**Background**

A dealer in cutting equipment sells to small steel fabricators. Many own a plasma supply and cut plate by hand. They want a portable CNC gantry cutter that is carried in, set up beside the plate and taken away again. Some will add a flame torch later for thick plate.

**Goals**

- Cut anywhere within 1,500 x 3,000 mm, in both directions at up to 6,000 mm/min.
- Keep contours within 0.5 mm of the program.
- Carry a torch, its holder and its share of lead, 3 kg in all. The torch is straight, with a 32 mm barrel.
- Move the torch up and down by at least 90 mm at 1,500 mm/min, find the plate before each pierce, and hold the cutting height by arc voltage.
- Run alone from programs on a memory stick.
- Bring fuel, preheat oxygen and switched cutting oxygen to a later flame torch.
- One emergency stop takes power from all motion, the torch and the cutting oxygen.

**Constraints**

- 300 machines a year.
- Floor space 2.6 x 4.0 m, without the leads to the plasma supply and wall socket.
- At most 125 kg without the plasma supply. No section above 40 kg, for two people to carry.
- It is bolted to the customer's level bearers and set out by tape, to within 1.5 mm. The workshop's temperature varies by 30 K. Metal dust and spatter are everywhere.
- Mains 220 V, 50 Hz, 500 W.
- Oxygen at 8 bar and propane at 1 bar, through EN 561 couplings.
- The plasma supply gives arc voltage divided by 100 and an arc-on signal, and takes a start contact.
- The maker is a sheet-metal and machining shop. It cannot mill or coat parts as long as the machine, and the volume pays for no moulds.

The designer's answer:

**What the loads are**

A torch puts no cutting force on the machine, so the loads are weight, acceleration and accidents. I budget about 65 kg for the moving bridge. At 1 m/s² that is 65 N, plus roller friction and the drag of trailing leads. The harder demands are 3 m of travel in dust, rails set out by tape, and sections that two people can carry.

**Two rails that nothing ties together**

A frame joining the rails would hold their distance, but it adds weight and lies where the plate goes. I leave the rails separate and let the bridge tolerate the error.

Profiled linear guides need a machined seat 3.5 m long, which the shop cannot cut. Instead each rail is an extruded 6063 profile, 88 x 45 mm, with two hardened 10 mm rods laid in open grooves. The lips are rolled down over the rods. The extruder anodises the rail at full length; the shop saws, drills and taps it. Six feet at 650 mm pitch hold it to the bearers. With about 450 N from the heavier truck between two feet, the rail sags 450 x 650³ / (48 x 69,000 x 3x10⁵) = 0.12 mm.

Each truck is a 12 mm aluminium plate on four sealed U-groove rollers. Two stand on plain axles and two on axles with 1 mm of eccentricity, which take out the play.

The beam is a closed 6063 box, 75 x 115 mm, with the same rods in its top and bottom. Its second moment is at least 2x10⁶ mm⁴, so 150 N of carriage and torch at mid-span bends it 150 x 1,980³ / (48 x 69,000 x 2x10⁶) = 0.18 mm. The height control absorbs that.

If the beam were screwed fast to both trucks, every error of gauge would go into the rollers. Only the left saddle is fast. The right one has slots and shoulder screws under disc springs, and floats 4 mm each way. Heat takes 23x10⁻⁶ x 1,980 x 30 = 1.4 mm and the tape 1.5 mm, so 2.9 mm is used. Slots for 3 mm would leave only 0.1 mm, which hole tolerances can use up. The joint slips at about 4 x 250 N x 2 faces x 0.175 = 350 N, with friction taken high because here it hinders.

**Three drives alike**

Driving one side only would save a motor. But the rollers of a truck are 344 mm apart and the far side is 1,980 mm away, so 0.05 mm of play at the rollers becomes 0.29 mm there. Both sides get a drive, and the carriage gets a third of the same kind.

A 20-tooth, module 1 pinion straight on the stepper would move 62.8 mm a turn, or 0.31 mm a full step. That uses up most of the contour tolerance. A 5:1 planetary reducer brings the step to 0.063 mm, with the motor at 477 rpm at full speed. There it gives 0.7 N·m x 5 x 0.9 / 0.010 m = 315 N, and 540 N at standstill. At 540 N the pinion's teeth see 540 / (12.5 x 1 x 0.32) = 135 MPa, under half the yield of plain C45, about 300 MPa. Four M6 screws hold each saddle to its truck against this thrust by friction: 4 x 4,000 x 0.15 = 2,400 N.

A fixed pinion would bind or rattle as the long rack wanders. Each motor therefore stands on a swinging plate, and a spring of 73 N presses the pinion home with 73 x 108 / 44 = 180 N. Tooth separation and the thrust's own lever overcome that at about 300 N in the worse direction, far above the running load. Beyond it, the end of a slot stops the plate after about 1.2 mm of lift, with 0.8 mm of tooth still engaged.

The rail racks are C45 bars in four lengths per rail, so each fits the shop's machines and tank. The beam's rack is one length of 540 x π = 1,696 mm; the shop must still say whether that fits too, or it is split likewise. A toothed block sets the pitch across every joint.

The buffers stand only as true as the tape, so the bridge isn't squared against them. Each front end plate carries an M4 x 25 screw on a 0.8 mm washer, parked where the rail is hollow. For squaring, the screws move to the holes beside the buffers, where they stand 25 - 4 - 0.8 - 15 = 5.2 mm proud, and the bridge is pushed against both before the motors are switched on. Shims of 0.1 to 1 mm come in the box; they go under the head of the screw that reaches too far, and stay on it. The screws go back before the machine runs, so that the buffers stay free.

**The torch's height**

A 24 V gearmotor turns a Tr16 x 4 screw at 375 rpm, which is 1,500 mm/min. It lifts with 0.5 x 2π x 0.4 / 0.004 = 310 N, against less than 100 N of slide and torch. Screw and gearing hold the load without a brake. The slide runs on ball bushings and two 12 mm rods between milled aluminium blocks.

For finding the plate, I considered electrical contact through the nozzle, but scale and paint defeat it. The torch bar hangs by its weight on a miniature guide instead. The plate can lift it 8 mm, and a proximity switch trips halfway. A slit aluminium ring grips the 32 mm barrel.

Lifter blocks, shelf and saddles each locate on two dowels, one in a round hole and one in a slot. Two round holes would demand a closer hole distance than separate set-ups can give.

**Where the electronics ride**

The controller's face is 298 mm wide and the truck's cover only 232 mm. Growing inward would cost cutting width, so the left housing overhangs outward, to 325 mm. Housings and covers are 1.5 mm steel, laser-cut, bent and powder-coated; the two truck housings are welded. At 300 a year that needs no special tooling. The fan blows in through a filter mat, which keeps dust from being drawn through the gaps.

I buy the controller, arc-voltage height controller, drivers, supplies, motors, reducers, rollers, torch and gas fittings. The stop button opens the switched 24 V. That drops the contactor of the motor supply, the lifter, the torch and the oxygen valve.

**Leads and gas**

A 40 x 75 mm drag chain lies behind the beam. The torch lead, two hoses and a lane of cables need 26 + 13 + 13 + 7 = 59 mm, and two dividers another 4 mm. A second chain along the rail would be one more long section to carry and align, so the torch lead, mains cord and supply hoses trail on the floor. The right motor's cable runs through the hollow beam.

On the carriage, fuel passes straight through. Oxygen splits at a tee into preheat and a solenoid valve for cutting. The brass lines are screwed together and leak-tested at 1 MPa on the bench, then clipped to their deck.

**Putting it together**

Rods, racks and feet go onto the rails first, then the trucks, then the end plates with their buffers and squaring screws. The beam arrives with its carriage and is screwed to the saddles. Drives, chain and covers follow. The left housing is wired on the bench, drops over four loosened screws, and connects to the chain by three plugs with different pole counts. For service the tray with the electronics comes out through the rear door.

**Check against the brief**

- Cutting area: met. There are 1,506 x 3,036 mm between the end switches.
- Speed: met. At 6,000 mm/min the two Y drives give 2 x 315 = 630 N, against 65 N to accelerate the bridge and 12 N for the hose sleeves; the rest is there for friction and leads.
- Contours within 0.5 mm: missed on long parts when the temperature has changed much since the machine was calibrated; otherwise to be tested by cutting a square and a circle. Squared against the front buffers, with 1.5 mm between them, the bridge would skew a cut across the plate by 1.5 x 1,500 / 1,980 = 1.1 mm. The squaring screws are set by the diagonals of a test cut instead. On marks 1,500 x 3,000 mm apart, diagonals that agree to 0.5 mm leave a skew of 0.5 x 3,354 / (2 x 3,000) = 0.28 mm. When they are switched on, the motors can pull the two sides up to 4 x 0.063 = 0.25 mm apart, so the marks are cut anew after each squaring. Heat comes on top: the aluminium rails can outgrow a steel plate by (23 - 12) x 10⁻⁶ x 3,000 x 30 = 1.0 mm, so a way to correct the controller's step scale for temperature must be worked out.
- Torch load of 3 kg: met on lifting force, 310 N against less than 100 N.
- Torch height: met, with 105 mm between switches at 1,500 mm/min.
- Plate finding and arc-voltage control: provided, with a six-pole socket for the plasma supply's signals; to be tested on plate.
- Programs from a memory stick: met by the controller's USB socket.
- Flame-torch supply: all three outlets are there, with EN 561 couplings on them and on both inlets; tightness and flow to be tested. Hand valves and flashback arrestors must come with that torch.
- Emergency stop: missed. It relies on a single contactor ahead of the motor supply. If its contacts weld, the motors keep their power; if they open, the supply's stored charge feeds the motors for a moment longer. A second one must break that supply's 36 V output, and a stuck contact on either must block a restart. To be worked out are relays with force-guided contacts, one of them able to break 9.7 A at 36 V DC, the restart circuit, and their place and wiring on the tray. The whole circuit is then to be tested.
- Floor space: met, at about 2.34 x 3.57 m with the torch at its foremost position.
- Mass: I aimed at 103 kg. The pieces add up to about 112 kg, the hose sleeves to 2.5 kg, and leads and hoses add several more; whether it stays inside 125 kg is to be weighed.
- Sections: a rail is 14 kg of profile, 4 of rods, 5 of racks and 1 of feet, or 24 kg, and about 31 kg with its truck and drive left on. The beam is about 16 kg, the carriage 14 and the chain with its tray 5, or 35 kg without the leads and hoses. Both to be weighed; if leads and hoses bring the beam above 40 kg, the torch lead must come out of the chain for carrying.
- Setting out and heat: met by the sum, with 4 - 2.9 = 1.1 mm of float left for hole tolerances; it is to be tested at both extremes.
- Mains: (350 + 101) W / 0.9 is about 500 W with the motor supply at its limit, so there is no reserve; draw to be measured. Above 500 W, the drivers' current must be set lower.

Some weak spots stay open. The steppers run open loop, so lost steps go unseen. Both Y drivers share one step signal, and the bridge is squared by hand, against stops. The end switches stop an axis only through the controller. The torch yields upward but has no breakaway for a sideways collision. The rollers are sealed, but their rods and the racks lie open to dust. The trailing leads need a clear floor. Spatter can burn through the fuel and oxygen hoses among them, so two fireproof sleeves of silicone-coated glass fibre, 5 m each, come in the box and are closed lengthwise over both hoses from the bulkhead on. At about 0.25 kg a metre they add 2 x 5 x 0.25 = 2.5 kg, and up to 2.5 x 9.81 x 0.5 = 12 N of drag.

**Open points**

The model that follows doesn't have these changes yet, nor the shims and hose sleeves that come in the box.

- Holding up its release: the second contactor, with the circuit that blocks a restart.
- Also to be worked out before release: the correction of the step scale for temperature, wipers for rods and racks, a torch holder that breaks away sideways, a way to notice lost steps, end switches that stop the motors without the controller and, if the shop needs it, a split rack for the beam.

design.py (build123d, millimetres) builds the pieces and their assembly, and ends with product, the parts list, where each made piece names the folder of its shop programs. Its other words: bodies: what moves as one, the first standing still; joins: how the copies of a body hold; joints: a tree, each at 0 in the pose drawn; stops: copies that meet at the end of a range; loops: pins that close a linkage; couples: gears, screws, belts and cables; springs: their two ends; cables: drawn only; order: each copy with the way it comes from, and how far; show: about six seconds of the product at work; stands: false if it is held, hung or bolted down; mounted: what a wall, door or bench holds; yearly: how many are made in a year; spec: the ratings, loads, sizes and flows of such a product; drives: what moves each axis; tools: tool points with their payload. Part 1 of 5:

FILE: design.py
"""Portable twin-rail gantry CNC plasma and flame cutter, working area 1,500 x 3,000."""
import math

from build123d import *


# Sizes count from the machine's datum: x from the middle of the left rail, y from the back of the
# beam's front shoulder, z from the underside of the rails.
RAIL_Z = 305                        # the rails' feet are bolted to the user's bearers, above the work
GAUGE = 1980
SHEET, BEND_R = 1.5, 1.5            # housings and covers
PLATE = 12                          # truck plates, carriage plate and shelf
ANGLE = 3                           # small bent brackets: thickness and inside radius
LEAD_IN, DOWEL_GRIP = 0.5, 0.02     # dowels are pressed into one piece and slip into the other
DOWEL_SLOT = (7, 5.02)              # takes the second dowel of each pair and points at the first; its width is held to +-0.02

# Rails, rods and racks
RAIL_L = 3500                       # for 3,000 of travel
RAIL_Y1 = 2000
RAIL_Y0 = RAIL_Y1 - RAIL_L
RAIL_W, RAIL_H, RAIL_WALL = 88, 45, 3
RAIL_BED, RAIL_BED_X, RAIL_DECK = 38, 29, 6      # sunken middle: height, half width, thickness
RAIL_PORT = (35, 9)                 # screws of the end plates
T_SLOT = (8.4, 14, 3, 9)            # for the M8 nuts of the feet: mouth, width, lip, depth
SLOT_NUT = (13, 4)                  # DIN 562 M8
FOOT, FOOT_BOLT_X = (136, 40, 8), 54             # each foot takes two M8 bolts of the bearer, and shims to level it
FOOT_COUNT, FOOT_PITCH = 6, 650
FOOT_Y = [RAIL_L / 2 + (k - (FOOT_COUNT - 1) / 2) * FOOT_PITCH for k in range(FOOT_COUNT)]
ROD_D, ROD_GRIP, ROD_SUNK = 10, 0.04, 2
ROD_X, ROD_Z = RAIL_W / 2 - ROD_SUNK, 36
GROOVE, LIP = 10.2, (2, 0.6)        # as extruded the groove is open, with a bead on each lip to be rolled down
MODULE, PRESSURE, BACKLASH = 1, 20, 0.08
RACK, TOOTH_PITCH, RAIL_TEETH, BEAM_TEETH = 15, math.pi * MODULE, 250, 540
RACK_SCREW_X, RACK_SCREW_PITCH = 6.5, 212
# Four lengths of rack lie end to end on each rail; a toothed block across each joint carries the pitch over while they are screwed down.
RACK_LENGTHS, RACK_SHORT = 4, 120                # the last one ends short of the rail's rear end
RACK_END_PLAY = 0.3                              # off each end of a length, so that the block sets the joint, and the sawn faces don't
RAIL_RACK_Y = [RAIL_L - RACK_SHORT - (RACK_LENGTHS - k - 0.5) * RAIL_TEETH * TOOTH_PITCH for k in range(RACK_LENGTHS)]
END_PLATE, END_PLATE_H = 4, 53
BUFFER_D, BUFFER_L, BUFFER_Z = 12, 15, 46
SQUARE_AT, SQUARE_PARK = (9, BUFFER_Z), (20, 20)        # M4 screws beside the front buffers square the bridge; else they are parked where the rail is hollow
# A steel flag at each end of X and Y trips the axis's switch before the buffer, and is still under it there
FLAG, FLAG_HOLES, FLAG_TRIP, FLAG_GAP = (30, 10, 3), (-9, 9), 10, 1

# Beam
BEAM_X0, BEAM_L = -75, GAUGE + 150
BEAM_FRONT, BEAM_BACK, BEAM_Z0, BEAM_Z1, BEAM_WALL = -30, 45, 80, 195, 3
BEAM_BED, BEAM_BED_Y, BEAM_LINE_Z = 186, 37, 175
BEAM_ROD_Y = -20
BEAM_ROD_Z = (BEAM_Z0 + ROD_SUNK, BEAM_Z1 - ROD_SUNK)
BAND_Z, BAND_T, BAND_H = (115, 171), 12, 16      # thick bands in the back wall that take screws
BEAM_WAY, GROMMET_D = (8, 110), 26  # the right motor's cable enters and leaves by grommets in two end plates
BEAM_END_SCREWS = [(BEAM_BACK - BAND_T / 2, z) for z in BAND_Z]

# Track rollers LFR5201-10 and their axles
ROLLER_D, ROLLER_W, ROLLER_BORE, ROLLER_RING = 35, 16, 12, 19
ROLLER_K = 20.65                    # roller centre to rod centre
SPACER_D, SPACER_L, SPACER_BORE, SPACER_EDGE = 17, 14, 10.2, 0.3
AXLE_AF, AXLE_HEAD, AXLE_FACE = 17, 7, 16.5
AXLE_D, AXLE_L, AXLE_THREAD, AXLE_JOURNAL = 10, 57, 18, 15.7
ECCENTRIC, SLIP, SHANK_SLIP = 1, 0.02, 0.04

# Trucks
HOUSE_X, HOUSE_Y0, HOUSE_Y1, HOUSE_Z0 = 116, -132, 290, 55
WALL_X, SHIM = HOUSE_X - SHEET, 1   # washers take up the play between a hood and its plate
TRUCK_X, TRUCK_Y0, TRUCK_Y1 = WALL_X - SHIM, HOUSE_Y0 + 3, HOUSE_Y1 - 3
TRUCK_Z0 = ROD_Z + ROLLER_W / 2 + SPACER_L
TRUCK_Z1 = TRUCK_Z0 + PLATE
ROLLER_X, ROLLER_Y = ROD_X + ROLLER_K, (-112, 232)
SKIRT_Y, SKIRT_Z = (-110, 235), TRUCK_Z0 + PLATE / 2
STOP_T, STOP_W, STOP_H, STOP_L, STOP_HOLES = 4, 22, 18.5, 46, (24, 38)
STOP_Y = (TRUCK_Y0 + 1, TRUCK_Y1 - 1)
SADDLE_L, SADDLE_Y0, SADDLE_Y1, SADDLE_WALL, SADDLE_TOP = 150, -52, 70, 8, 182
SADDLE_SCREWS = [(x, y) for x in (-55, 55) for y in (-44, 62)]
SADDLE_DOWELS = [(-30, -44), (30, 62)]
SADDLE_BOLT_X = (-50, 50)
SADDLE_RELIEF = (12, 4)             # for the beam's lower rod
# The left truck guides. The right saddle slides along the beam under disc springs, at about 350 N, and takes up errors of gauge and heat.
SADDLE_FLOAT, SADDLE_SLOT, SHOULDER, DISC_SPRINGS = 4, 10.2, (10, 12, 8, 13), (20, 10.2, 2)
TRUCK_HOME = (33, -75)
Y_RANGE = [RAIL_Y0 + BUFFER_L - STOP_Y[0], RAIL_Y0 + RAIL_L - BUFFER_L - STOP_Y[1]]
RAIL_FLAGS = [limit + way * (FLAG_TRIP - FLAG[0] / 2) + TRUCK_HOME[1] - RAIL_Y0 for limit, way in zip(Y_RANGE, (1, -1))]

# Rack drive, three alike; origin on the pinion's axis, x away from the rack
PINION_TEETH, PINION_FACE, PINION_L, PINION_Z = 20, 12.5, 32.5, -30.5
PINION_NECK, PINION_HUB, PINION_HUB_L, SHAFT_D, SHAFT_FLAT = 17, 22, 9, 12, 5.5
PINION_R = PINION_TEETH * MODULE / 2
PINION_OFF = RACK - MODULE + PINION_R            # back of the rack to the pinion's axis
PINION_X, PINION_Y = PINION_OFF - RAIL_BED_X, {1: 135, -1: 152}
PINION_WAY = 36
NEMA, NEMA_HOLES, NEMA_PILOT = 57, 47.14, 38.1   # NEMA 23
NEMA_AT = [(x * NEMA_HOLES / 2, y * NEMA_HOLES / 2) for x in (-1, 1) for y in (-1, 1)]
COLLET_SCREW = (8.5, 3, 42)
REDUCER_L, REDUCTION, STEPPER_L, STEPPER_FLANGE = 55, 5, 56, 5
SWING_T, SWING_HALF, SWING_ARM, SWING_LIFT = 5, 32, 44, 1.5
SWING_SLOT = (1.4, -2.1)            # lets the pinion sink fully home, but never lift clear of the teeth
SWING_TAB_X, SWING_TAB_Y, SWING_TAB_H = -28, (54, 74), 40
SWING_SEAT_T, SWING_SEAT_W = 4.5, 21             # milled to thickness under the flanges of the bushes
BUSH_D, BUSH_FLANGE, BUSH_HEAD, BUSH_PLAY, BUSH_SLIP = 12, 20, 3, 0.1, 0.05
SPRING_Y, SPRING_Z = 64, 30
SPRING_D, SPRING_WIRE, SPRING_COILS, SPRING_L, SPRING_FREE = 12, 1.6, 9, 30, 41
POST_X, POST_FOOT, POST_Y, POST_H = 32, 27, (44, 74), 40
POST_HOLES = [(51, 51), (51, 67)]

# Left housing
DESK_X, DESK_Z, DESK_Y, DESK_SLOPE, DESK_TOP, DESK_BEVEL = -209, 256, -40, 27, 372, 28
DESK_KNEE = (198, 145)              # the overhang's underside, outer and inner height
DESK_PROFILE = [(HOUSE_Y0, HOUSE_Z0), (HOUSE_Y0, DESK_Z), (DESK_Y, DESK_Z),
                (DESK_Y + (DESK_TOP - DESK_Z) / math.tan(math.radians(DESK_SLOPE)), DESK_TOP),
                (HOUSE_Y1 - DESK_BEVEL, DESK_TOP), (HOUSE_Y1, DESK_TOP - DESK_BEVEL), (HOUSE_Y1, HOUSE_Z0)]
DESK_STEP = [(DESK_X, DESK_TOP + 10), (DESK_X, DESK_KNEE[0]), (-HOUSE_X, DESK_KNEE[1]), (-HOUSE_X, HOUSE_Z0)]
DESK_WINDOW = (BEAM_FRONT - 2, BEAM_BACK + 2, 201)
DESK_TONGUE = 3                     # play of the tongue that keeps fingers out of the beam's bed
CNC_W, CNC_H, CNC_BEZEL, CNC_BODY = 298, 202, 8, (268, 176, 42)
CNC_X, CNC_UP = -46, 131.5
CNC_STUDS = [(x, y) for x in (-141, 141) for y in (-80, 80)]
CNC_FACE = Plane((CNC_X, DESK_Y, DESK_Z), (1, 0, 0), (0, 0, 1)).location * Rot(DESK_SLOPE, 0, 0) * Pos(0, CNC_UP, 0)
SCREEN, SCREEN_AT, USB_AT = (156, 84), (-42, 24), (-114, -68)
KEY, KEY_SUNK, KEY_COLUMNS, KEY_ROWS = (14, 12, 2), 1, (61, 79, 97, 120), (61, 44, 26, 9, -10, -31, -49, -67)
KEY_MAP = ("wwwy", "wwwy", "wwwy", "wwwy", "bggg", "bww ", "bwb ", "www ")
FUNCTION_KEYS = [(-111 + 20 * k, -49) for k in range(8)]
MACHINE_KEYS = [(-71 + 20 * k, -68) for k in range(6)]
START_AT, HALT_AT, BUTTON_D = (120, -33), (120, -63), 14
FIELDS, FIELD_SUNK = [(166, 94, SCREEN_AT), (80, 152, (91, -2)), (164, 18, (-41, -49)), (123, 18, (-20.5, -68)), (39, 18, (-103.5, -68))], 0.5
LAMP_AT, LAMP_D = (45, -16), 3
THC_W, THC_H, THC_BEZEL, THC_BODY = 230, 76, 3, (200, 58, 50)
THC_FACE, THC_RIM = Pos(-49, -81, DESK_Z), 5
THC_STUDS = [(x, y) for x in (-108, 108) for y in (-20, 20)]
READOUT, READOUT_AT = (38, 16), [(-62, 12), (-62, -10)]
THC_KEYS = [(x, 14) for x in (1, 41, 61, 81)] + [(x, -12) for x in (-26, 21, 41, 61, 81)]
THC_KNOBS, KNOB_D, KNOB_H = [(-23, 14), (22, 14), (0, -14)], 16, 15
PLUG_AT = (-112, 86)
# Back and outer side of the housing
DOOR_WAY = [(100, 69), (100, 330), (-193, 330), (-193, 207), (-100, 154), (-100, 69)]
DOOR = [(114, 60), (114, 340), (-207, 340), (-207, 199), (-114, 146), (-114, 60)]
DOOR_SCREWS = [(-201, 310), (108, 310), (108, 200), (108, 90), (-108, 90), (-201, 215)]
DOOR_VENTS = [(-150 + 14 * k, 275) for k in range(16)]
FAN, FAN_T, FAN_HOLES, FAN_AT, GUARD_WIRE = 80, 25, 71.5, (160, 250), 1.6
FAN_FACE = DESK_X + SHEET + FAN_T
FILTER, FILTER_T, FILTER_EAR, FILTER_MAT, FAN_WAY = 86, 9, 3, (76, 7), 72      # the fan blows in through a mat and keeps the fume out
ESTOP_AT, INLET_AT, INLET_CUT, INLET_HOLES = (75, 226), (165, 108), (48, 28), 60
INLET_MOUTH, INLET_PINS = [(-21, -9), (3, -9), (3, 4), (-2, 9), (-16, 9), (-21, 4)], [(-16, -2), (-9, 2), (-2, -2)]    # IEC 60320 C14
CORD_D, CORD_PLUG_L, CORD_CLIP = 7, 52, (262, 106)
CLIP_T, CLIP_W, CLIP_EAR = 2, 13, 6
EARTH_AT, BOND_AT, TRAY_EARTH, DOOR_EARTH = (255, 130), (190, 100), (-60, 105), (-20, 120)
LUG_T, LUG_L, LUG_D = 0.8, 18, 4.5
# The chain's three cables plug in on the inner side, each with its own number of poles, so that the housing lifts off whole
SOCKET_AT, SOCKET_L, CHAIN_PLUG_L = {"Lifter": (110, 100), "Signal": (130, 128), "Motor": (150, 100)}, 14, 38

# Electronics tray. It hangs in the housing; every plug, fuse and terminal that is used in service faces the door.
TRAY_T, TRAY_Y = 2, 225
TRAY_OUTLINE = [(98, 88), (98, 328), (-191, 328), (-191, 209), (-98, 156), (-98, 88)]
HANGER, HANGER_HOLE = (30, 20, 20), 22.5
HANGER_AT = [(DESK_X + SHEET, 316, 1), (WALL_X, 316, -1), (-WALL_X, 97, 1), (WALL_X, 97, -1)]
TRAY_SCREWS = [(x + hand * HANGER_HOLE, z) for x, z, hand in HANGER_AT]
TRAY_WINDOW, TRAY_WINDOW_AT = (44, 38), (70, 228)
EAR, UNIT_POST = 4, 6               # drivers and supplies stand on self-clinching standoffs
DRIVER, DRIVER_AT = (118, 75.5, 34), [(-120, 288, 1), (3, 288, 1), (-38, 176, -1)]
DRIVER_HOLES = 112                  # DM542
SUPPLY_36, SUPPLY_36_AT = (215, 115, 30), (-68, 270.5)
SUPPLY_24, SUPPLY_24_AT = (159, 97, 30), (-14, 162.5)
CONTACTOR, CONTACTOR_AT = (32, 50, 36), (80, 275)
BOARD, BOARD_AT, BOARD_T, STANDOFF = (72, 96), (60, 154), 1.6, 8
BOARD_HOLES = [(x, y) for x in (-31, 31) for y in (-43, 43)]
BOARD_PLUGS = {"supply": (2, 41), "stop": (29, 14), "lifter": (-14, 41), "fan": (29, 30), "home": (0, -42), "contactor": (17, 41),
               "height": (-29, -4), "plasma": (-29, -25), "controller": (29, -16), "carriage": (-29, 22)}

# Right cover
COVER_TOP, COVER_BEVEL = 255, 31
COVER_PROFILE = [(HOUSE_Y0, HOUSE_Z0), (HOUSE_Y0, COVER_TOP - COVER_BEVEL), (HOUSE_Y0 + COVER_BEVEL, COVER_TOP),
                 (HOUSE_Y1 - COVER_BEVEL, COVER_TOP), (HOUSE_Y1, COVER_TOP - COVER_BEVEL), (HOUSE_Y1, HOUSE_Z0)]
COVER_WINDOW = (-34, 68, 203)

# Carriage; x counts from its middle
CAR_X, X_MIN, X_TRAVEL = 684, 220, 1526          # 1,506 between the switch's two flags; 25 stays clear of the housing at the buffer
X_RANGE = [X_MIN - CAR_X, X_MIN + X_TRAVEL - CAR_X]
CAR_HALF, CAR_Z0, CAR_Z1 = 77.5, 45, 335
CAR_BACK = BEAM_ROD_Y - ROLLER_W / 2 - SPACER_L
CAR_FRONT = CAR_BACK - PLATE
CAR_ROLLER_X, CAR_ROLLER_Z = 58, (BEAM_ROD_Z[0] - ROLLER_K, BEAM_ROD_Z[1] + ROLLER_K)
SHELF_Z1 = BEAM_BED + TRUCK_Z1 - RAIL_BED
SHELF_Z = SHELF_Z1 - PLATE / 2
SHELF_HALF, SHELF_TONGUE, SHELF_STEP = 74, 36, -2
SHELF_SCREWS, SHELF_DOWELS, SHELF_REAR = (-28, 0, 28), (-14, 14), (-30, 30)
CAR_HOME, CAR_EARTH = (66, 42), (-60, 312)
BEAM_FLAGS = [CAR_X + limit + way * (FLAG_TRIP - FLAG[0] / 2) + CAR_HOME[0] for limit, way in zip(X_RANGE, (1, -1))]
BEAM_STOP_T, BEAM_STOP_W, BEAM_STOP_OUT, BEAM_BUFFER_Y = 5, 36, 47, 82
BEAM_STOP_X = (X_MIN - CAR_HALF - BUFFER_L, X_MIN + X_TRAVEL + CAR_HALF + BUFFER_L)
HOOD_Y0, HOOD_Y1, HOOD_Z0, HOOD_Z1, HOOD_FLANGE = -126, 88, 40, 425, 25
HOOD_NOTCH, HOOD_SLOT, HOOD_WINDOW = (-40, 205), (52, 116, 12), (-37, 202, 22, 86)
HOOD_SCREWS = [(-111, 54), (-111, 224), (-111, 396), (-82, 410)]
SIDE_PLATE_SCREW, SIDE_BACK_SCREW = (CAR_BACK - PLATE / 2, 215), (70, 372)
VENT_AT, VENT_D, VENT_PITCH = (-33, 357), 5, 14
BACK_T, BACK_Z0, BACK_FLANGE_Y, BACK_FLANGE_Z = 3, 158, 58, 397
BACK_GROMMETS, STRIP_AT, STRIP_EAR = [(-52, 372), (52, 372)], (4, 350), 5

# Lifter
LIFT_Y, LIFT_HALF, LIFT_FRONT = -82, 45, -99
GUIDE_X, GUIDE_D, GUIDE_SEAT = 29, 12, 10
SLIDE_Z0, SLIDE_H, SLIDE_HALF = 90, 70, 17
Z_DOWN, Z_UP, FLOAT = 15, 105, 8
NUT_D, NUT_L, NUT_FLANGE, NUT_FLANGE_T = 22, 30, 44, 8
NUT_SCREWS = [(x, y) for x in (-12, 12) for y in (-11, 11)]
BLOCK_H, BLOCK_SCREW_X, BLOCK_DOWEL_X = 20, (-34, 34), (-20, 20)
BOTTOM_Z = SLIDE_Z0 - NUT_FLANGE_T - Z_DOWN - BLOCK_H
TOP_Z = SLIDE_Z0 + SLIDE_H + Z_UP
GUIDE_L = TOP_Z - BOTTOM_Z - BLOCK_H + 2 * GUIDE_SEAT - 0.4
SCREW_D, SCREW_LEAD = 16, 4
LM_D, LM_L = 21, 57
TOP_BEARING, BOTTOM_BEARING = (10, 30, 9, 16.4), (8, 22, 7, 12.5)                        # 6200 and 608
CAP_SCREWS, SEAT_GRIP = [(-21, -10), (21, -10)], 0.02
FOOT_SEAT, FOOT_RELIEF, HEAD_WAY, GUIDE_WAY, SCREW_WAY = 8, (17, 9), 24, 16, 18
GEARMOTOR_Z, GEARMOTOR_D, GEARMOTOR_L, GEARMOTOR_PILOT = 333, 36, 84, 22
GEARMOTOR_HOLES = [(14 * math.cos(math.radians(a)), 14 * math.sin(math.radians(a))) for a in (45, 135, 225, 315)]
BRACKET_HALF, BRACKET_Z0, BRACKET_SCREWS = 32, 298, [(-24, 308), (24, 308)]
COUPLING_Z, COUPLING_D, COUPLING_L = 298, 20, 25
COUPLING_SCREWS = [(6.5, 2, z) for z in (4.5, COUPLING_L - 4.5)]
MGN_RAIL, MGN_BLOCK, MGN_H = (12, 8, 68), (27, 10, 45), 13                               # MGN12H
MGN_Z, MGN_RAIL_HOLES = 124, (-25, 0, 25)
MGN_HOLES, MGN_THREAD, MGN_SUNK = [(x, z) for x in (-10, 10) for z in (-10, 10)], 3.5, 1
FLOAT_PIN_D = 8                     # two pins in the torch bar meet the ends of the rail
FLOAT_PINS = [(0, MGN_Z + (MGN_RAIL[2] + FLOAT_PIN_D) / 2), (0, MGN_Z - (MGN_RAIL[2] + FLOAT_PIN_D) / 2 - FLOAT)]
PROX, PROX_HOLES = (30, 18, 10), [(22, -5), (22, 5)]
# Going down, the touch switch trips at -8 with the plate as it lies, the lower limit at -11; going up, the upper limit at 94.
LIMIT_AT, TOUCH_AT = [(22, 79), (22, 254)], (16, 148)
# Torch bar, clamp and torch
BAR_T, BAR_W, BAR_HEAD, BAR_Z0, BAR_Z1, BAR_NECK = 8, 44, 62, -19, 144, 104
BAR_END, BAR_TAPER_Z = 32, 10
BAR_TONGUE, BAR_TOP, BAR_EARTH = 20, 172, (-8, 14)
BAR_BACK = LIFT_FRONT - MGN_H
BAR_FRONT = BAR_BACK - BAR_T
# The clamp is a slit ring on a neck; one screw through its lugs draws it shut on the torch's barrel.
CLAMP_Z, CLAMP_H, CLAMP_D, CLAMP_PLAY, CLAMP_BLEND = -7, 14, 40, 0.1, 3.5
NECK_W, NECK_FOOT_W, NECK_FOOT_L, NECK_FLARE = 18, 28, 18, 8
CLAMP_FOOT_X = (-8, 8)              # screws from behind the bar
PINCH_X, PINCH_END, PINCH_W, PINCH_SLIT = 25, 30, 14, 1.5
TORCH_Y, TORCH_D, TORCH_TIP, TORCH_TOP = -182, 32, -164, 172
GUARD_R, GUARD_BEND, GUARD_TURN, GUARD_RIBS, SLEEVE_D = 140, 50, 165, 18, 32     # the lead's ribbed bend guard, and its sleeve

# Drag chain 40 x 75; the bend stops inside its links are left off
LINK, LINK_H, LINK_W, LINK_IN, LINK_PIN, LINK_CAP, LINK_BEND = 68, 55, 97, 75, 12, 20, 40
CHAIN_Y, CHAIN_X0, CHAIN_Z0, CHAIN_END = 170, 380, 95, 46
CHAIN_HEADINGS = [0] * 12 + [12, 46, 83, 119, 154, 167, 170, 172, 174, 175, 176, 177, 180]
CHAIN_LYING = 8                     # these links never leave the tray, so they count as part of the bridge
CHAIN_PINS = [(CHAIN_X0, CHAIN_Z0)]
for heading in map(math.radians, CHAIN_HEADINGS):
    CHAIN_PINS.append((CHAIN_PINS[-1][0] + LINK * math.cos(heading), CHAIN_PINS[-1][1] + LINK * math.sin(heading)))
CHAIN_END_HOLES = [(37, -22), (37, 22)]
GUTTER_T, GUTTER_X, GUTTER_Y1, GUTTER_LIP = 2, (240, 1855), 226, 84                      # tray
GUTTER_Z = CHAIN_Z0 - LINK_H / 2
GUTTER_SCREWS = [270 + 260 * k for k in range(7)]
GUTTER_NOTCH = (40, 6)              # the lip starts beyond the oxygen hose, which comes in over this corner of the tray
# The bulkhead steps down from the tray's end, and its gas nipples point at the floor. The torch lead passes over it unbroken, under a clip
BULKHEAD_X, BULKHEAD_Y, BULKHEAD_Z, BULKHEAD_SCREWS = (194, 235, 300), (98, 220, 244), 16, [(255, 208), (288, 208)]
NIPPLE_X, NIPPLE_Y, LEAD_CLIP = 210, (188, 228), (255, 140)
BULKHEAD_EARTH, BEAM_EARTH = (262, 112), (262, BAND_Z[1])
LANE_WIRES, LANE_TORCH, LANE_FUEL, LANE_OXYGEN = 139, 161, 184, 199
DIVIDERS, DIVIDER_T = (146, 176), 2                                                      # keep the torch lead from wires and hoses
ARM_X, ARM_Y1, ARM_PEAK, ARM_Z0, ARM_SCREWS = (-72, 0), 226, 418, 300, [(-58, 312), (-14, 312)]
ARM_Z = CHAIN_PINS[-1][1] - LINK_H / 2
ARM_RELIEF = 13                     # the deck ends short of the last pin: at the right end of X that link folds down to its stop
ARM_HOLES = [(CHAIN_PINS[-1][0] - CAR_X - x, CHAIN_Y + y) for x, y in CHAIN_END_HOLES]

# Gas manifold for the flame torch: two lines of M10 x 1 pipe fittings, clipped to a deck. Along each, x counts from its inlet elbow.
FITTING_D, PORT_D, PORT_L, GAS_WAY = 14, 10, 8, 5
ELBOW_R, ELBOW_LEG, ELBOW_SHOULDER = 7.5, 16, 10
PIPE_D, PIPE_L, PIPE_AF, PIPE_HEX_L, PIPE_BORE, PIPE_TAPPED = 13, 44, 14, 10, 9, 10
TEE_L, TEE_BRANCH = 18, 14
VALVE_L, VALVE_W, VALVE_STEM, VALVE_SEAT = 26, 17, (13, 26), 4
COIL, COIL_BOOT, COIL_LEAN = (26, 26, 24), (14, 8, 26), 15
TEE_X = ELBOW_SHOULDER + PIPE_L + TEE_L / 2
VALVE_X = TEE_X + (TEE_L + VALVE_L) / 2
DECK_X, DECK_Y1, DECK_Z0, DECK_Z, DECK_SCREWS = (-24, 66), 222, 394, 442, [(-10, 405), (37, 405)]
DECK_NOTCH, DECK_NOTCH_Y = (38, 44), 126         # the fuel hose drops from its ferrule through this notch, clear of the deck's edges
INLET_X, PIPE_CLIP_X = -34, 38
GAS_LINES = [Pos(INLET_X, y, DECK_Z + VALVE_W / 2) * Rot(0, 0, turn) for y, turn in ((202, -12), (LANE_FUEL, -35))]      # oxygen, fuel
HOSE_D, LEAD_D, BARB_L = 13, 26, 26

# Return clamp: two pressed channels on a rivet, x toward the jaws; each outline runs from the handle's tip to the jaw's
RETURN_AT, RETURN_TURN = (464, 100), -20
LEVER_W, LEVER_T, LEVER_BLEND, SHORT_HANDLE = 24, 1.5, 30, 95
LEVER_BACK = [(-122, 56), (-42, 22), (0, 15), (40, 21), (62, 7)]
LEVER_EDGE = [(-127, 46), (-47, 9), (-14, 3), (-8, -9), (8, -9), (14, 5), (38, 9), (56, 2)]
RIVET_D, RIVET_HEAD, RETURN_COIL, RETURN_WIRE = 6, (11, 1), 14, 2.4
JAW_X, JAW_W, RETURN_LEAD_D, RETURN_LUG = (48, 61), 16, 8, (11, 26)
RETURN_END, RETURN_PLUG_D = (-77, 210), 26          # plug of the return lead
TORCH_END, TORCH_PLUG_D, CORD_END, MAINS_PLUG = (-330, 1455), 42, (-320, 640), (34, 22)     # plugs of the torch lead and the mains cord
# The 6 m torch lead and the 5 m cord trail along all of Y. Their slack lies coiled on the floor: radii of its half turns, from the plug outward
LEAD_SLACK, CORD_SLACK = (85, 160, 175, 190), (45, *range(95, 136, 4))

# Standard parts: pitch, clearance hole, depth of blind threads, head and nut sizes by thread
PITCH = {3: 0.5, 4: 0.7, 5: 0.8, 6: 1, 8: 1.25, 10: 1.5}
CLEAR = {3: 3.4, 4: 4.5, 5: 5.5, 6: 6.6, 8: 9, 10: 11}
THREAD_DEPTH, REAM_STOCK, REAM_ROOM = {3: 7, 4: 9, 5: 15, 6: 16}, 0.2, 2
CAP_HEAD = {3: 5.5, 4: 7, 5: 8.5, 6: 10, 8: 13}
BUTTON_HEAD = {3: (5.7, 1.65), 4: (7.6, 2.2), 5: (9.5, 2.75), 6: (10.5, 3.3)}
SUNK_HEAD, BOLT_HEAD = 2.24, {4: 2.8, 6: 4}
KEY_AF = {3: 2, 4: 2.5, 5: 3, 6: 4, 8: 5}
NUT = {4: (7, 3.2), 5: (8, 4.7), 6: (10, 5.2), 10: (16, 8.4)}
WASHER = {4: (4.3, 9, 0.8), 5: (5.3, 10, SHIM), 6: (6.4, 12, 1.6), 10: (10.5, 20, 2)}
CLINCH = {4: (5.4, 7.9), 5: (6.4, 8.7)}
STANDOFF_D = {3: 4.2, 4: 7.1}

X, Y, Z = Vector(1, 0, 0), Vector(0, 1, 0), Vector(0, 0, 1)
FOOTED = (Align.CENTER, Align.CENTER, Align.MIN)


# ---------------------------------------------------------------- features

def block(x0, x1, y0, y1, z0, z1, mode=Mode.ADD):
    with Locations(((x0 + x1) / 2, (y0 + y1) / 2, (z0 + z1) / 2)):
        Box(abs(x1 - x0), abs(y1 - y0), abs(z1 - z0), mode=mode)


def facing(points, along):
    return Locations(*(Plane(Vector(*p), z_dir=along) for p in points))


def boss(points, along, d, length, mode=Mode.ADD):
    with facing(points, along):
        Cylinder(d / 2, length, align=FOOTED, mode=mode)


def sink(points, along, d):
    """A 90 degree countersink, d across at the face."""
    with facing(points, along):
        Cone(d / 2, 0, d / 2, align=FOOTED, mode=Mode.SUBTRACT)


def bore(points, along, d, depth, lead=0.0):
    boss(points, along, d, depth, Mode.SUBTRACT)
    if lead:
        with facing(points, along):
            Cone(d / 2 + lead, d / 2 - lead, 2 * lead, align=FOOTED, mode=Mode.SUBTRACT)


def drilled(points, along, d, depth):
    """A blind hole that ends in the drill's point."""
    bore(points, along, d, depth)
    with facing([Vector(*p) + along * depth for p in points], along):
        Cone(d / 2, 0, 0.3 * d, align=FOOTED, mode=Mode.SUBTRACT)


def tapped(points, along, m):
    """A blind thread, drilled three pitches deeper."""
    drilled(points, along, m - PITCH[m], THREAD_DEPTH[m] + 3 * PITCH[m])
    bore(points, along, m, THREAD_DEPTH[m])


def hole_and_slot(points, along, d, depth):
    """For two dowels: the hole places the piece; the slot clocks it, and takes up the error in their distance."""
    first, second = (Vector(*p) for p in points)
    bore([first], along, d, depth, LEAD_IN)
    face = Plane(second, second - first, along)
    with BuildSketch(face) as flanks:
        SlotOverall(*DOWEL_SLOT)
    extrude(flanks.sketch, depth, mode=Mode.SUBTRACT)
    with BuildSketch(face) as mouth:
        SlotOverall(*(size + 2 * LEAD_IN for size in DOWEL_SLOT))
    extrude(mouth.sketch, 2 * LEAD_IN, taper=45, mode=Mode.SUBTRACT)


def dowel_holes(points, along, d):
    """A blind reamed hole and a blind slot, two diameters deep; both are drilled first."""
    drilled(points, along, d - REAM_STOCK, 2 * d + REAM_ROOM)
    hole_and_slot(points, along, d, 2 * d)


def outline(plane, points, radii=0.0):
    """A closed outline; radii is one radius for all corners, or one for each."""
    radii = radii if isinstance(radii, list) else [radii] * len(points)
    with BuildSketch(plane) as sketch:
        Polygon(*points, align=None)
        for radius in sorted(set(radii) - {0}):
            vertices = sketch.vertices()
            fillet([min(vertices, key=lambda v: math.dist((v.X, v.Y), p)) for p, r in zip(points, radii) if r == radius], radius)
    return sketch.sketch


def prism(plane, points, start, end, radii=0.0, mode=Mode.ADD):
    """An outline on Plane.YZ, XZ or XY, extruded from start to end along x, y or z."""
    along = Vector(*map(abs, plane.z_dir))
    extrude(outline(Plane(along * start, plane.x_dir, plane.z_dir), points, radii), end - start, along, mode=mode)


def beside(points, gap):
    """The line that runs gap to the right of the given one, and whether each corner turns right."""
    ways = [(Vector(*b) - Vector(*a)).normalized() for a, b in zip(points, points[1:])]
    pairs = list(zip(ways[:1] + ways, ways + ways[-1:]))
    moved = [Vector(*p) + (a + b).cross(Z) * (gap / (1 + a.dot(b))) for p, (a, b) in zip(points, pairs)]
    return [(p.X, p.Y) for p in moved], [a.cross(b).Z < 0 for a, b in pairs[1:-1]]


def folded(plane, points, t, r, start, end):
    """Bent sheet, t thick to the right of the line through the points, with inside radius r."""
    inner, right = beside(points, t)
    radii = [0, *(r + t * turn for turn in right), 0, 0, *(r + t * (not turn) for turn in right[::-1]), 0]
    prism(plane, [*points, *inner[::-1]], start, end, radii)


def slot(plane, a, b, width, start, end):
    along = Vector(*map(abs, plane.z_dir))
    with BuildSketch(Plane(along * start, plane.x_dir, plane.z_dir)) as sketch:
        SlotCenterPoint(((a[0] + b[0]) / 2, (a[1] + b[1]) / 2), b, width)
    extrude(sketch.sketch, end - start, along, mode=Mode.SUBTRACT)


def corners(w, h, at=(0, 0)):
    return [(at[0] + x * w / 2, at[1] + y * h / 2) for x, y in ((-1, -1), (1, -1), (1, 1), (-1, 1))]


def hexagon(af, z0, z1, mode=Mode.ADD):
    reach = af / math.sqrt(3)
    prism(Plane.XY, [(reach * math.cos(k * math.pi / 3), reach * math.sin(k * math.pi / 3)) for k in range(6)], z0, z1, mode=mode)


def turned(profile, mode=Mode.ADD):
    """A profile of (radius, z), revolved about z."""
    revolve(outline(Plane.XZ, profile), Axis.Z, mode=mode)


def both_sides(half):
    """An outline that is symmetric about its upright axis, from its right half."""
    return [*half, *((-x, z) for x, z in half[::-1])]


def on_x(x, points):
    return [(x, y, z) for y, z in points]


def on_y(y, points):
    return [(x, y, z) for x, z in points]


def on_z(z, points):
    return [(x, y, z) for x, y in points]


# ---------------------------------------------------------------- rails and beam

def rack_holes(teeth):
    count = round(teeth * TOOTH_PITCH / RACK_SCREW_PITCH)
    return [(k - (count - 1) / 2) * RACK_SCREW_PITCH for k in range(count)]


def rail_rack_screws(hand):
    return [(hand * (RACK_SCREW_X - RAIL_BED_X), middle + y, RAIL_BED) for middle in RAIL_RACK_Y for y in rack_holes(RAIL_TEETH)]


def rod_grooves(plane, rods, start, end, rolled):
    """rods: each one's centre on the plane, and the way out of its groove. The lips are rolled down on it, or stand open as extruded."""
    along = Vector(*map(abs, plane.z_dir))
    for centre, out in rods:
        at = lambda across, up: (centre[0] + up * out[0] + across * out[1], centre[1] + up * out[1] + across * out[0])
        if rolled:
            bore([plane.from_local_coords(centre) + along * start], along, ROD_D - ROD_GRIP, end - start)
        else:
            prism(plane, [at(*p) for p in corners(GROOVE + 2 * LIP[0], 2 * LIP[1], (0, ROD_SUNK))], start, end)
            slot(plane, at(0, (GROOVE - ROD_D) / 2), at(0, ROD_D), GROOVE, start, end)


def flag_screws(flags):
    return [at + hole for at in flags for hole in FLAG_HOLES]


def rail_profile(rolled=True):
    mouth, width, lip, deep = T_SLOT
    side, deck = RAIL_W / 2, RAIL_BED - RAIL_DECK
    shell = both_sides([(width / 2, deep), (width / 2, lip), (mouth / 2, lip), (mouth / 2, 0), (side, 0), (side, RAIL_H),
                        (39.5, RAIL_H), (38.5, RAIL_H - 1), (37.5, RAIL_H), (RAIL_BED_X, RAIL_H), (RAIL_BED_X, RAIL_BED)])
    void = [(1.5, deck), (1.5, deep + RAIL_WALL), (10, deep + RAIL_WALL), (10, RAIL_WALL), (30, RAIL_WALL), (30, 14),
            (side - RAIL_WALL, 14), (side - RAIL_WALL, 27), (33, deck)]
    with BuildPart() as part:
        prism(Plane.XZ, shell, 0, RAIL_L)
        for hand in (1, -1):
            prism(Plane.XZ, [(hand * x, z) for x, z in void], 0, RAIL_L, 1, Mode.SUBTRACT)
        rod_grooves(Plane.XZ, [((k * ROD_X, ROD_Z), (k, 0)) for k in (-1, 1)], 0, RAIL_L, rolled)
    return part.part


def rail_with_holes(hand, rolled=True):
    """hand is 1 for the left rail and -1 for the right one: the rack lies at the outer edge."""
    with BuildPart() as part:
        add(rail_profile(rolled))
        bore(rail_rack_screws(hand), -Z, 4, RAIL_DECK)
        for y, way in ((0, Y), (RAIL_L, -Y)):
            tapped([(k * RAIL_PORT[0], y, RAIL_PORT[1]) for k in (-1, 1)], way, 5)
        if hand > 0:
            tapped([(TRUCK_HOME[0], y, RAIL_H) for y in flag_screws(RAIL_FLAGS)], -Z, 3)
    return part.part


def make_left_rail():
    return rail_with_holes(1)


def make_right_rail():
    return rail_with_holes(-1)


def beam_profile(rolled=True):
    front, back, wall = BEAM_FRONT, BEAM_BACK, BEAM_WALL
    shell = [(front, BEAM_Z0), (back, BEAM_Z0), (back, BEAM_Z1), (BEAM_BED_Y, BEAM_Z1), (BEAM_BED_Y, BEAM_BED), (0, BEAM_BED),
             (0, BEAM_Z1), (-7, BEAM_Z1), (-8, BEAM_Z1 - 1), (-9, BEAM_Z1), (front, BEAM_Z1),
             (front, BEAM_LINE_Z + 1), (front + 1, BEAM_LINE_Z), (front, BEAM_LINE_Z - 1)]
    low, high = BAND_Z
    void = [(front + wall, 90), (-12, 90), (-12, BEAM_Z0 + wall), (back - wall, BEAM_Z0 + wall),
            (back - wall, low - BAND_H / 2), (back - BAND_T, low - BAND_H / 2), (back - BAND_T, low + BAND_H / 2), (back - wall, low + BAND_H / 2),
            (back - wall, high - BAND_H / 2), (back - BAND_T, high - BAND_H / 2), (back - BAND_T, BEAM_BED - RAIL_DECK),
            (-4, BEAM_BED - RAIL_DECK), (-4, 185), (front + wall, 185)]
    with BuildPart() as part:
        prism(Plane.YZ, shell, BEAM_X0, BEAM_X0 + BEAM_L)
        prism(Plane.YZ, void, BEAM_X0, BEAM_X0 + BEAM_L, 1.5, Mode.SUBTRACT)
        rod_grooves(Plane.YZ, [((BEAM_ROD_Y, z), (0, k)) for z, k in zip(BEAM_ROD_Z, (-1, 1))], BEAM_X0, BEAM_X0 + BEAM_L, rolled)
    return part.part


def beam_stop_screws():
    return [x + way * (hole - BEAM_STOP_T) for x, way in zip(BEAM_STOP_X, (1, -1)) for hole in STOP_HOLES]


def make_beam(rolled=True):
    with BuildPart() as part:
        add(beam_profile(rolled))
        bore([(GAUGE / 2 + x, RACK_SCREW_X, BEAM_BED) for x in rack_holes(BEAM_TEETH)], -Z, 4, RAIL_DECK)
        bore([(x0 + x, BEAM_BACK, z) for x0 in (0, GAUGE) for x in SADDLE_BOLT_X for z in BAND_Z], -Y, 8, BAND_T)
        bore([(x, BEAM_BACK, BAND_Z[0]) for x in GUTTER_SCREWS], -Y, 5, BAND_T)
        bore([(x, BEAM_BACK, BAND_Z[1]) for x in beam_stop_screws()], -Y, 5, BAND_T)
        bore(on_y(BEAM_BACK, [BEAM_EARTH]), -Y, 4, BAND_T)
        tapped([(x, CAR_HOME[1], BEAM_Z1) for x in flag_screws(BEAM_FLAGS)], -Z, 3)
        for x, way in ((BEAM_X0, X), (BEAM_X0 + BEAM_L, -X)):
            tapped(on_x(x, BEAM_END_SCREWS), way, 4)
    return part.part


def round_bar(d, length):
    with BuildPart() as part:
        Cylinder(d / 2, length, align=FOOTED)
    return part.part


def make_rail_rod():
    return round_bar(ROD_D, RAIL_L)


def make_beam_rod():
    return round_bar(ROD_D, BEAM_L)


def rack(count, play=0.0):
    """Back at x = 0, teeth toward +x; a gap lies at its middle, y = 0, and half a gap, less the play, at each end."""
    lean, root, end = math.tan(math.radians(PRESSURE)), RACK - 2.25 * MODULE, count * TOOTH_PITCH / 2
    tip_half, root_half = TOOTH_PITCH / 4 - MODULE * lean, TOOTH_PITCH / 4 + 1.25 * MODULE * lean
    teeth = [(x, (k + 0.5) * TOOTH_PITCH - end + y) for k in range(count) for x, y in ((root, -root_half), (RACK, -tip_half), (RACK, tip_half), (root, root_half))]
    holes = [(RACK_SCREW_X, y, RACK) for y in rack_holes(count)]
    with BuildPart() as part:
        prism(Plane.XY, [(0, play - end), (root, play - end), *teeth, (root, end - play), (0, end - play)], 0, RACK)
        bore(holes, -Z, CLEAR[4], RACK)
        sink(holes, -Z, SUNK_HEAD * 4)
    return part.part


def make_rail_rack():
    return rack(RAIL_TEETH, RACK_END_PLAY)


def make_beam_rack():
    return rack(BEAM_TEETH)


def make_rail_end_plate():
    with BuildPart() as part:
        prism(Plane.XY, both_sides([(RAIL_W / 2, 0), (RAIL_W / 2, RAIL_H), (20, RAIL_H), (12, END_PLATE_H)]), 0, END_PLATE, 2)
        bore([(k * RAIL_PORT[0], RAIL_PORT[1], 0) for k in (-1, 1)], Z, CLEAR[5], END_PLATE)
        bore([(0, BUFFER_Z, 0)], Z, 4, END_PLATE)
        bore(on_z(0, [SQUARE_AT, SQUARE_PARK]), Z, 4, END_PLATE)
    return part.part


def make_rail_foot():
    """Lies across the rail; the bearer is z = 0."""
    long, wide, thick = FOOT
    with BuildPart() as part:
        Box(long, wide, thick, align=FOOTED)
        bore([(k * FOOT_BOLT_X, 0, 0) for k in (-1, 0, 1)], Z, CLEAR[8], thick)
        sink([(0, 0, 0)], Z, SUNK_HEAD * 8)
    return part.part


def make_end_flag():
    long, wide, thick = FLAG
    holes = [(x, 0, thick) for x in FLAG_HOLES]
    with BuildPart() as part:
        Box(long, wide, thick, align=FOOTED)
        bore(holes, -Z, CLEAR[3], thick)
        sink(holes, -Z, SUNK_HEAD * 3)
    return part.part


def make_beam_stop():
    """The buffer's face is x = 0, the beam's back y = 0."""
    t = BEAM_STOP_T
    with BuildPart() as part:
        folded(Plane.XY, [(STOP_L - t, 0), (-t, 0), (-t, BEAM_STOP_OUT)], t, t, -BEAM_STOP_W / 2, BEAM_STOP_W / 2)
        bore([(x - t, 0, 0) for x in STOP_HOLES], Y, CLEAR[5], t)
        bore([(0, BEAM_BUFFER_Y - BEAM_BACK, 0)], -X, 4, t)
    return part.part


def make_beam_end_plate():
    """Stops both rods."""
    low, high = BEAM_ROD_Z
    with BuildPart() as part:
        prism(Plane.YZ, [(BEAM_FRONT, low), (BEAM_BACK, low), (BEAM_BACK, high), (BEAM_FRONT, high)], 0, ANGLE, 2)
        bore(on_x(0, BEAM_END_SCREWS), X, CLEAR[4], ANGLE)
        bore(on_x(0, [BEAM_WAY]), X, GROMMET_D, ANGLE)
    return part.part


# ---------------------------------------------------------------- trucks

def drive_place(hand):
    """The Y drive on its truck; the right one is turned half round."""
    return Pos(hand * PINION_X, PINION_Y[hand], TRUCK_Z1) * Rot(0, 0, 90 - 90 * hand)


X_DRIVE = Pos(0, PINION_OFF, SHELF_Z1) * Rot(0, 0, 90)


def drive_holes(place):
    """What a plate needs to carry a rack drive."""
    spots = lambda points: [(place * Pos(*p)).position for p in points]
    bore(spots([(0, 0)]), -Z, PINION_WAY, PLATE)
    bore(spots([(0, -SWING_ARM), (0, SWING_ARM)]), -Z, 6, PLATE)
    bore(spots(POST_HOLES), -Z, 5, PLATE)


def truck_stop_screws():
    return [(0, y + way * hole) for y, way in zip(STOP_Y, (1, -1)) for hole in STOP_HOLES]


def truck_plate(hand):
    with BuildPart() as part:
        prism(Plane.XY, corners(2 * TRUCK_X, TRUCK_Y1 - TRUCK_Y0, (0, (TRUCK_Y0 + TRUCK_Y1) / 2)), TRUCK_Z0, TRUCK_Z1, 4)
        bore([(k * ROLLER_X, y, TRUCK_Z1) for k in (-1, 1) for y in ROLLER_Y], -Z, AXLE_D, PLATE, LEAD_IN)
        bore(on_z(TRUCK_Z1, SADDLE_SCREWS), -Z, 6, PLATE)
        bore(on_z(TRUCK_Z1, SADDLE_DOWELS), -Z, 5 - DOWEL_GRIP, PLATE, LEAD_IN)
        bore(on_z(TRUCK_Z1, truck_stop_screws()), -Z, 5, PLATE)
        drive_holes(drive_place(hand))
        for k in (-1, 1):
            tapped([(k * TRUCK_X, y, SKIRT_Z) for y in SKIRT_Y], X * -k, 5)
        if hand > 0:
            bore(on_z(TRUCK_Z1, [TRUCK_HOME]), -Z, 8, PLATE)        # M8 x 1
    return part.part


def make_left_truck_plate():
    return truck_plate(1)


def make_right_truck_plate():
    return truck_plate(-1)


def saddle_profile():
    back, lip = BEAM_BACK + SADDLE_WALL, BEAM_FRONT - 0.4
    section = [(SADDLE_Y0, TRUCK_Z1), (SADDLE_Y1, TRUCK_Z1), (SADDLE_Y1, BEAM_Z0), (back, BEAM_Z0), (back, SADDLE_TOP),
               (BEAM_BACK + 2, SADDLE_TOP), (BEAM_BACK, SADDLE_TOP - 2), (BEAM_BACK, BEAM_Z0), (lip, BEAM_Z0), (lip, BEAM_Z0 + 6),
               (lip - 2, BEAM_Z0 + 8), (lip - 6, BEAM_Z0 + 8), (lip - 6, BEAM_Z0), (SADDLE_Y0, BEAM_Z0)]
    with BuildPart() as part:
        prism(Plane.YZ, section, -SADDLE_L / 2, SADDLE_L / 2, [1, 1, 1, 3, 1, 0, 0, 0, 0, 0, 0, 1, 1, 1])
        prism(Plane.YZ, corners(SADDLE_RELIEF[0], 2 * SADDLE_RELIEF[1], (BEAM_ROD_Y, BEAM_Z0)), -SADDLE_L / 2, SADDLE_L / 2, 2, Mode.SUBTRACT)
    return part.part


def saddle_bolts():
    return [(x, z) for x in SADDLE_BOLT_X for z in BAND_Z]

def saddle_foot():
    add(saddle_profile())
    bore(on_z(TRUCK_Z1, SADDLE_SCREWS), Z, CLEAR[6], BEAM_Z0 - TRUCK_Z1)
    hole_and_slot(on_z(TRUCK_Z1, SADDLE_DOWELS), Z, 5, BEAM_Z0 - TRUCK_Z1)


def make_saddle():
    with BuildPart() as part:
        saddle_foot()
        bore(on_y(BEAM_BACK, saddle_bolts()), Y, CLEAR[8], SADDLE_WALL)
    return part.part


def make_floating_saddle():
    with BuildPart() as part:
        saddle_foot()
        for x, z in saddle_bolts():
            slot(Plane.XZ, (x - SADDLE_FLOAT, z), (x + SADDLE_FLOAT, z), SADDLE_SLOT, BEAM_BACK, BEAM_BACK + SADDLE_WALL)
    return part.part


def make_truck_stop():
    """Hangs under the truck plate, z = 0; the buffer meets y = 0."""
    with BuildPart() as part:
        folded(Plane.YZ, [(0, -STOP_H), (0, 0), (STOP_L, 0)], STOP_T, STOP_T, -STOP_W / 2, STOP_W / 2)
        bore([(0, y, 0) for y in STOP_HOLES], -Z, CLEAR[5], STOP_T)
    return part.part


def axle(offset):
    """The head bears at z = 0; the shank lies offset along y from the roller's journal."""
    journal, shank = (ROLLER_BORE - SLIP) / 2, (AXLE_D - SHANK_SLIP) / 2
    with BuildPart() as part:
        hexagon(AXLE_AF, -AXLE_HEAD, -LEAD_IN)
        turned([(0, -LEAD_IN), (AXLE_FACE / 2, -LEAD_IN), (AXLE_FACE / 2, 0), (journal, 0), (journal, AXLE_JOURNAL - LEAD_IN),
                (journal - LEAD_IN * (not offset), AXLE_JOURNAL), (0, AXLE_JOURNAL)])
        boss([(0, offset, AXLE_JOURNAL)], Z, 2 * shank, AXLE_L - AXLE_JOURNAL)        # M10 at its end
        chamfer(part.edges().sort_by(Axis.Z)[-1], 1)
    return part.part


def make_plain_axle():
    return axle(0)


def make_eccentric_axle():
    return axle(ECCENTRIC)


def make_roller_spacer():
    with BuildPart() as part:
        Cylinder(SPACER_D / 2, SPACER_L, align=FOOTED)
        bore([(0, 0, 0)], Z, SPACER_BORE, SPACER_L)
        chamfer(part.edges().filter_by(GeomType.CIRCLE), SPACER_EDGE)
    return part.part


# ---------------------------------------------------------------- rack drive

def pinion_teeth():
    """Involute teeth, the first on +x."""
    angle = math.radians(PRESSURE)
    base, tip, root = PINION_R * math.cos(angle), PINION_R + MODULE, PINION_R - 1.25 * MODULE
    involute = lambda a: math.tan(a) - a
    half = lambda r: (TOOTH_PITCH / 2 - BACKLASH) / (2 * PINION_R) + involute(angle) - involute(math.acos(min(base / r, 1)))
    polar = lambda r, a: (r * math.cos(a), r * math.sin(a))
    radii = [base + (tip - base) * k / 4 for k in range(5)]
    step = 2 * math.pi / PINION_TEETH
    with BuildSketch() as sketch:
        with BuildLine():
            for middle in (k * step for k in range(PINION_TEETH)):
                for side in (-1, 1):
                    Line(polar(root, middle + side * half(base)), polar(base, middle + side * half(base)))
                    Spline(*(polar(r, middle + side * half(r)) for r in radii))
                ThreePointArc(polar(tip, middle - half(tip)), polar(tip, middle), polar(tip, middle + half(tip)))
                ThreePointArc(polar(root, middle + half(base)), polar(root, middle + step / 2), polar(root, middle + step - half(base)))
        make_face()
    return sketch.sketch


def make_pinion():
    with BuildPart() as part:
        extrude(pinion_teeth(), PINION_FACE, Z)
        boss([(0, 0, PINION_FACE)], Z, PINION_NECK, PINION_L - PINION_FACE)
        boss([(0, 0, PINION_L)], -Z, PINION_HUB, PINION_HUB_L)
        bore([(0, 0, PINION_L)], -Z, SHAFT_D, PINION_L, LEAD_IN)
        for way in (X, Y):
            bore([(0, 0, PINION_L - PINION_HUB_L / 2)], way, 4, PINION_HUB)
    return part.part


def make_motor_plate():
    half, arm, heel = SWING_HALF, SWING_ARM, SWING_TAB_X + 2 * SWING_T
    plan = [(-half, -half), (-14, -half), (-14, -arm - 12), (14, -arm - 12), (14, -half), (half, -half), (half, half), (14, half),
            (14, SWING_TAB_Y[1]), (heel, SWING_TAB_Y[1]), (heel, half), (-half, half)]
    with BuildPart() as part:
        prism(Plane.XY, plan, 0, SWING_T, [4, 3, 10, 10, 3, 4, 4, 3, 6, 0, 3, 4])
        folded(Plane.XZ, [(0, 0), (SWING_TAB_X, 0), (SWING_TAB_X, SWING_TAB_H)], SWING_T, SWING_T, *SWING_TAB_Y)
        bore([(0, 0, 0)], Z, NEMA_PILOT + 0.2, SWING_T)
        bore(on_z(0, NEMA_AT), Z, CLEAR[5], SWING_T)
        sink(on_z(0, NEMA_AT), Z, SUNK_HEAD * 5)
        for y in (-arm, arm):
            slot(Plane.XY, *((x, y) for x in SWING_SLOT), SWING_SEAT_W, SWING_SEAT_T, SWING_T)
        bore([(0, -arm, SWING_SEAT_T)], -Z, BUSH_D, SWING_SEAT_T, LEAD_IN)
        slot(Plane.XY, *((x, arm) for x in SWING_SLOT), BUSH_D + 0.4, 0, SWING_T)
        bore([(SWING_TAB_X, SPRING_Y, SPRING_Z)], X, 8, SWING_T)
    return part.part


def make_pivot_bush():
    shank, high = (BUSH_D - BUSH_SLIP) / 2, SWING_SEAT_T + BUSH_PLAY
    with BuildPart() as part:
        turned([(CLEAR[6] / 2, 0), (shank - LEAD_IN, 0), (shank, LEAD_IN), (shank, high), (BUSH_FLANGE / 2, high),
                (BUSH_FLANGE / 2, high + BUSH_HEAD), (CLEAR[6] / 2, high + BUSH_HEAD)])
    return part.part


def make_spring_post():
    with BuildPart() as part:
        folded(Plane.XZ, [(POST_X + POST_FOOT, 0), (POST_X, 0), (POST_X, POST_H)], ANGLE, ANGLE, *POST_Y)
        bore(on_z(0, POST_HOLES), Z, CLEAR[5], ANGLE)
        bore([(POST_X, SPRING_Y, SPRING_Z)], X, CLEAR[6], ANGLE)
    return part.part


def make_mesh_spring():
    with BuildPart() as part:
        Cylinder(SPRING_D / 2, SPRING_L, align=FOOTED)
        bore([(0, 0, 0)], Z, SPRING_D - 2 * SPRING_WIRE, SPRING_L)
    return part.part


# ---------------------------------------------------------------- left housing and right cover

def inside(profile, start, end, mode=Mode.ADD):
    """What a hood of this profile encloses, between two x."""
    points, right = beside(profile, SHEET)
    prism(Plane.YZ, points, start, end, [0, *(BEND_R + SHEET * (not turn) for turn in right), 0], mode)


def skirt_slots(x0, x1):
    for y in SKIRT_Y:
        slot(Plane.YZ, (y, HOUSE_Z0 - 5), (y, SKIRT_Z), CLEAR[5], x0, x1)


def beam_window(window, x0, x1):
    y0, y1, top = window
    prism(Plane.YZ, [(y0, 0), (y1, 0), (y1, top), (y0, top)], x0, x1, 2, Mode.SUBTRACT)


def make_housing_hood():
    with BuildPart() as part:
        folded(Plane.YZ, DESK_PROFILE, SHEET, BEND_R, DESK_X, HOUSE_X)
        front = [*DESK_STEP[::-1], (HOUSE_X, DESK_TOP + 10), (HOUSE_X, HOUSE_Z0)]
        prism(Plane.XZ, front, HOUSE_Y0 - 1, HOUSE_Y1 + 1, [0, BEND_R, BEND_R + SHEET, 0, 0, 0], Mode.INTERSECT)
        for face, body, studs in ((CNC_FACE, CNC_BODY, CNC_STUDS), (THC_FACE, THC_BODY, THC_STUDS)):
            with BuildSketch(Plane(face)):
                RectangleRounded(body[0] + 2, body[1] + 2, 2)
                with Locations(*studs):
                    Circle(CLEAR[4] / 2)
            extrude(amount=-SHEET, mode=Mode.SUBTRACT)
        prism(Plane.XZ, DOOR_WAY, HOUSE_Y1 - SHEET, HOUSE_Y1, 2, Mode.SUBTRACT)
        bore(on_y(HOUSE_Y1, DOOR_SCREWS), -Y, CLINCH[4][0], SHEET)
    return part.part


def make_housing_inner_side():
    with BuildPart() as part:
        inside(DESK_PROFILE, WALL_X, HOUSE_X)
        beam_window(DESK_WINDOW, WALL_X, HOUSE_X)
        y0, y1, z0, z1 = DESK_TONGUE, BEAM_BED_Y - DESK_TONGUE, BEAM_BED + DESK_TONGUE, DESK_WINDOW[2]
        prism(Plane.YZ, [(y0, z0), (y1, z0), (y1, z1), (y0, z1)], WALL_X, HOUSE_X, [2, 2, 0, 0])
        skirt_slots(WALL_X, HOUSE_X)
        bore(on_x(WALL_X, SOCKET_AT.values()), X, 16.2, SHEET)
        bore(on_x(WALL_X, [BOND_AT]), X, CLEAR[4], SHEET)
    return part.part


def ring(at, radius, count):
    return [(at[0] + radius * math.sin(2 * math.pi * k / count), at[1] + radius * math.cos(2 * math.pi * k / count)) for k in range(count)]


def make_housing_outer_side():
    with BuildPart() as part:
        folded(Plane.XZ, DESK_STEP[::-1], SHEET, BEND_R, HOUSE_Y0, HOUSE_Y1)
        inside(DESK_PROFILE, DESK_X - 1, 0, Mode.INTERSECT)
        skirt_slots(-HOUSE_X, -WALL_X)
        bore(on_x(DESK_X, [FAN_AT]), X, FAN_WAY, SHEET)
        bore(on_x(DESK_X, corners(FAN_HOLES, FAN_HOLES, FAN_AT)), X, CLEAR[4], SHEET)
        bore(on_x(DESK_X, [ESTOP_AT]), X, 22.3, SHEET)
        prism(Plane.YZ, corners(*INLET_CUT, INLET_AT), -HOUSE_X, -WALL_X, 1, Mode.SUBTRACT)
        bore(on_x(-HOUSE_X, [*inlet_screws(), CORD_CLIP]), X, CLINCH[4][0], SHEET)
        bore(on_x(-HOUSE_X, [PLUG_AT]), X, 16.2, SHEET)
        bore(on_x(-HOUSE_X, [EARTH_AT]), X, CLEAR[4], SHEET)
    return part.part


def inlet_screws():
    return [(INLET_AT[0] + k * INLET_HOLES / 2, INLET_AT[1]) for k in (-1, 1)]


def make_housing_door():
    with BuildPart() as part:
        prism(Plane.XZ, DOOR, HOUSE_Y1, HOUSE_Y1 + SHEET, 3)
        bore(on_y(HOUSE_Y1, [*DOOR_SCREWS, DOOR_EARTH]), Y, CLEAR[4], SHEET)
        with BuildSketch(Plane.XZ.offset(-HOUSE_Y1)):
            with Locations(*DOOR_VENTS):
                SlotOverall(60, 4, rotation=90)
        extrude(amount=-SHEET, mode=Mode.SUBTRACT)
    return part.part


def ears(size, at=(0, 0), upright=False):
    """Two fixing holes of a driver, supply or contactor."""
    half = DRIVER_HOLES / 2 if size == DRIVER else size[upright] / 2 - 5
    return [(at[0], at[1] + k * half) if upright else (at[0] + k * half, at[1]) for k in (-1, 1)]


def rear_posts():
    return [*(p for at in DRIVER_AT for p in ears(DRIVER, at)), *ears(CONTACTOR, CONTACTOR_AT, True)]
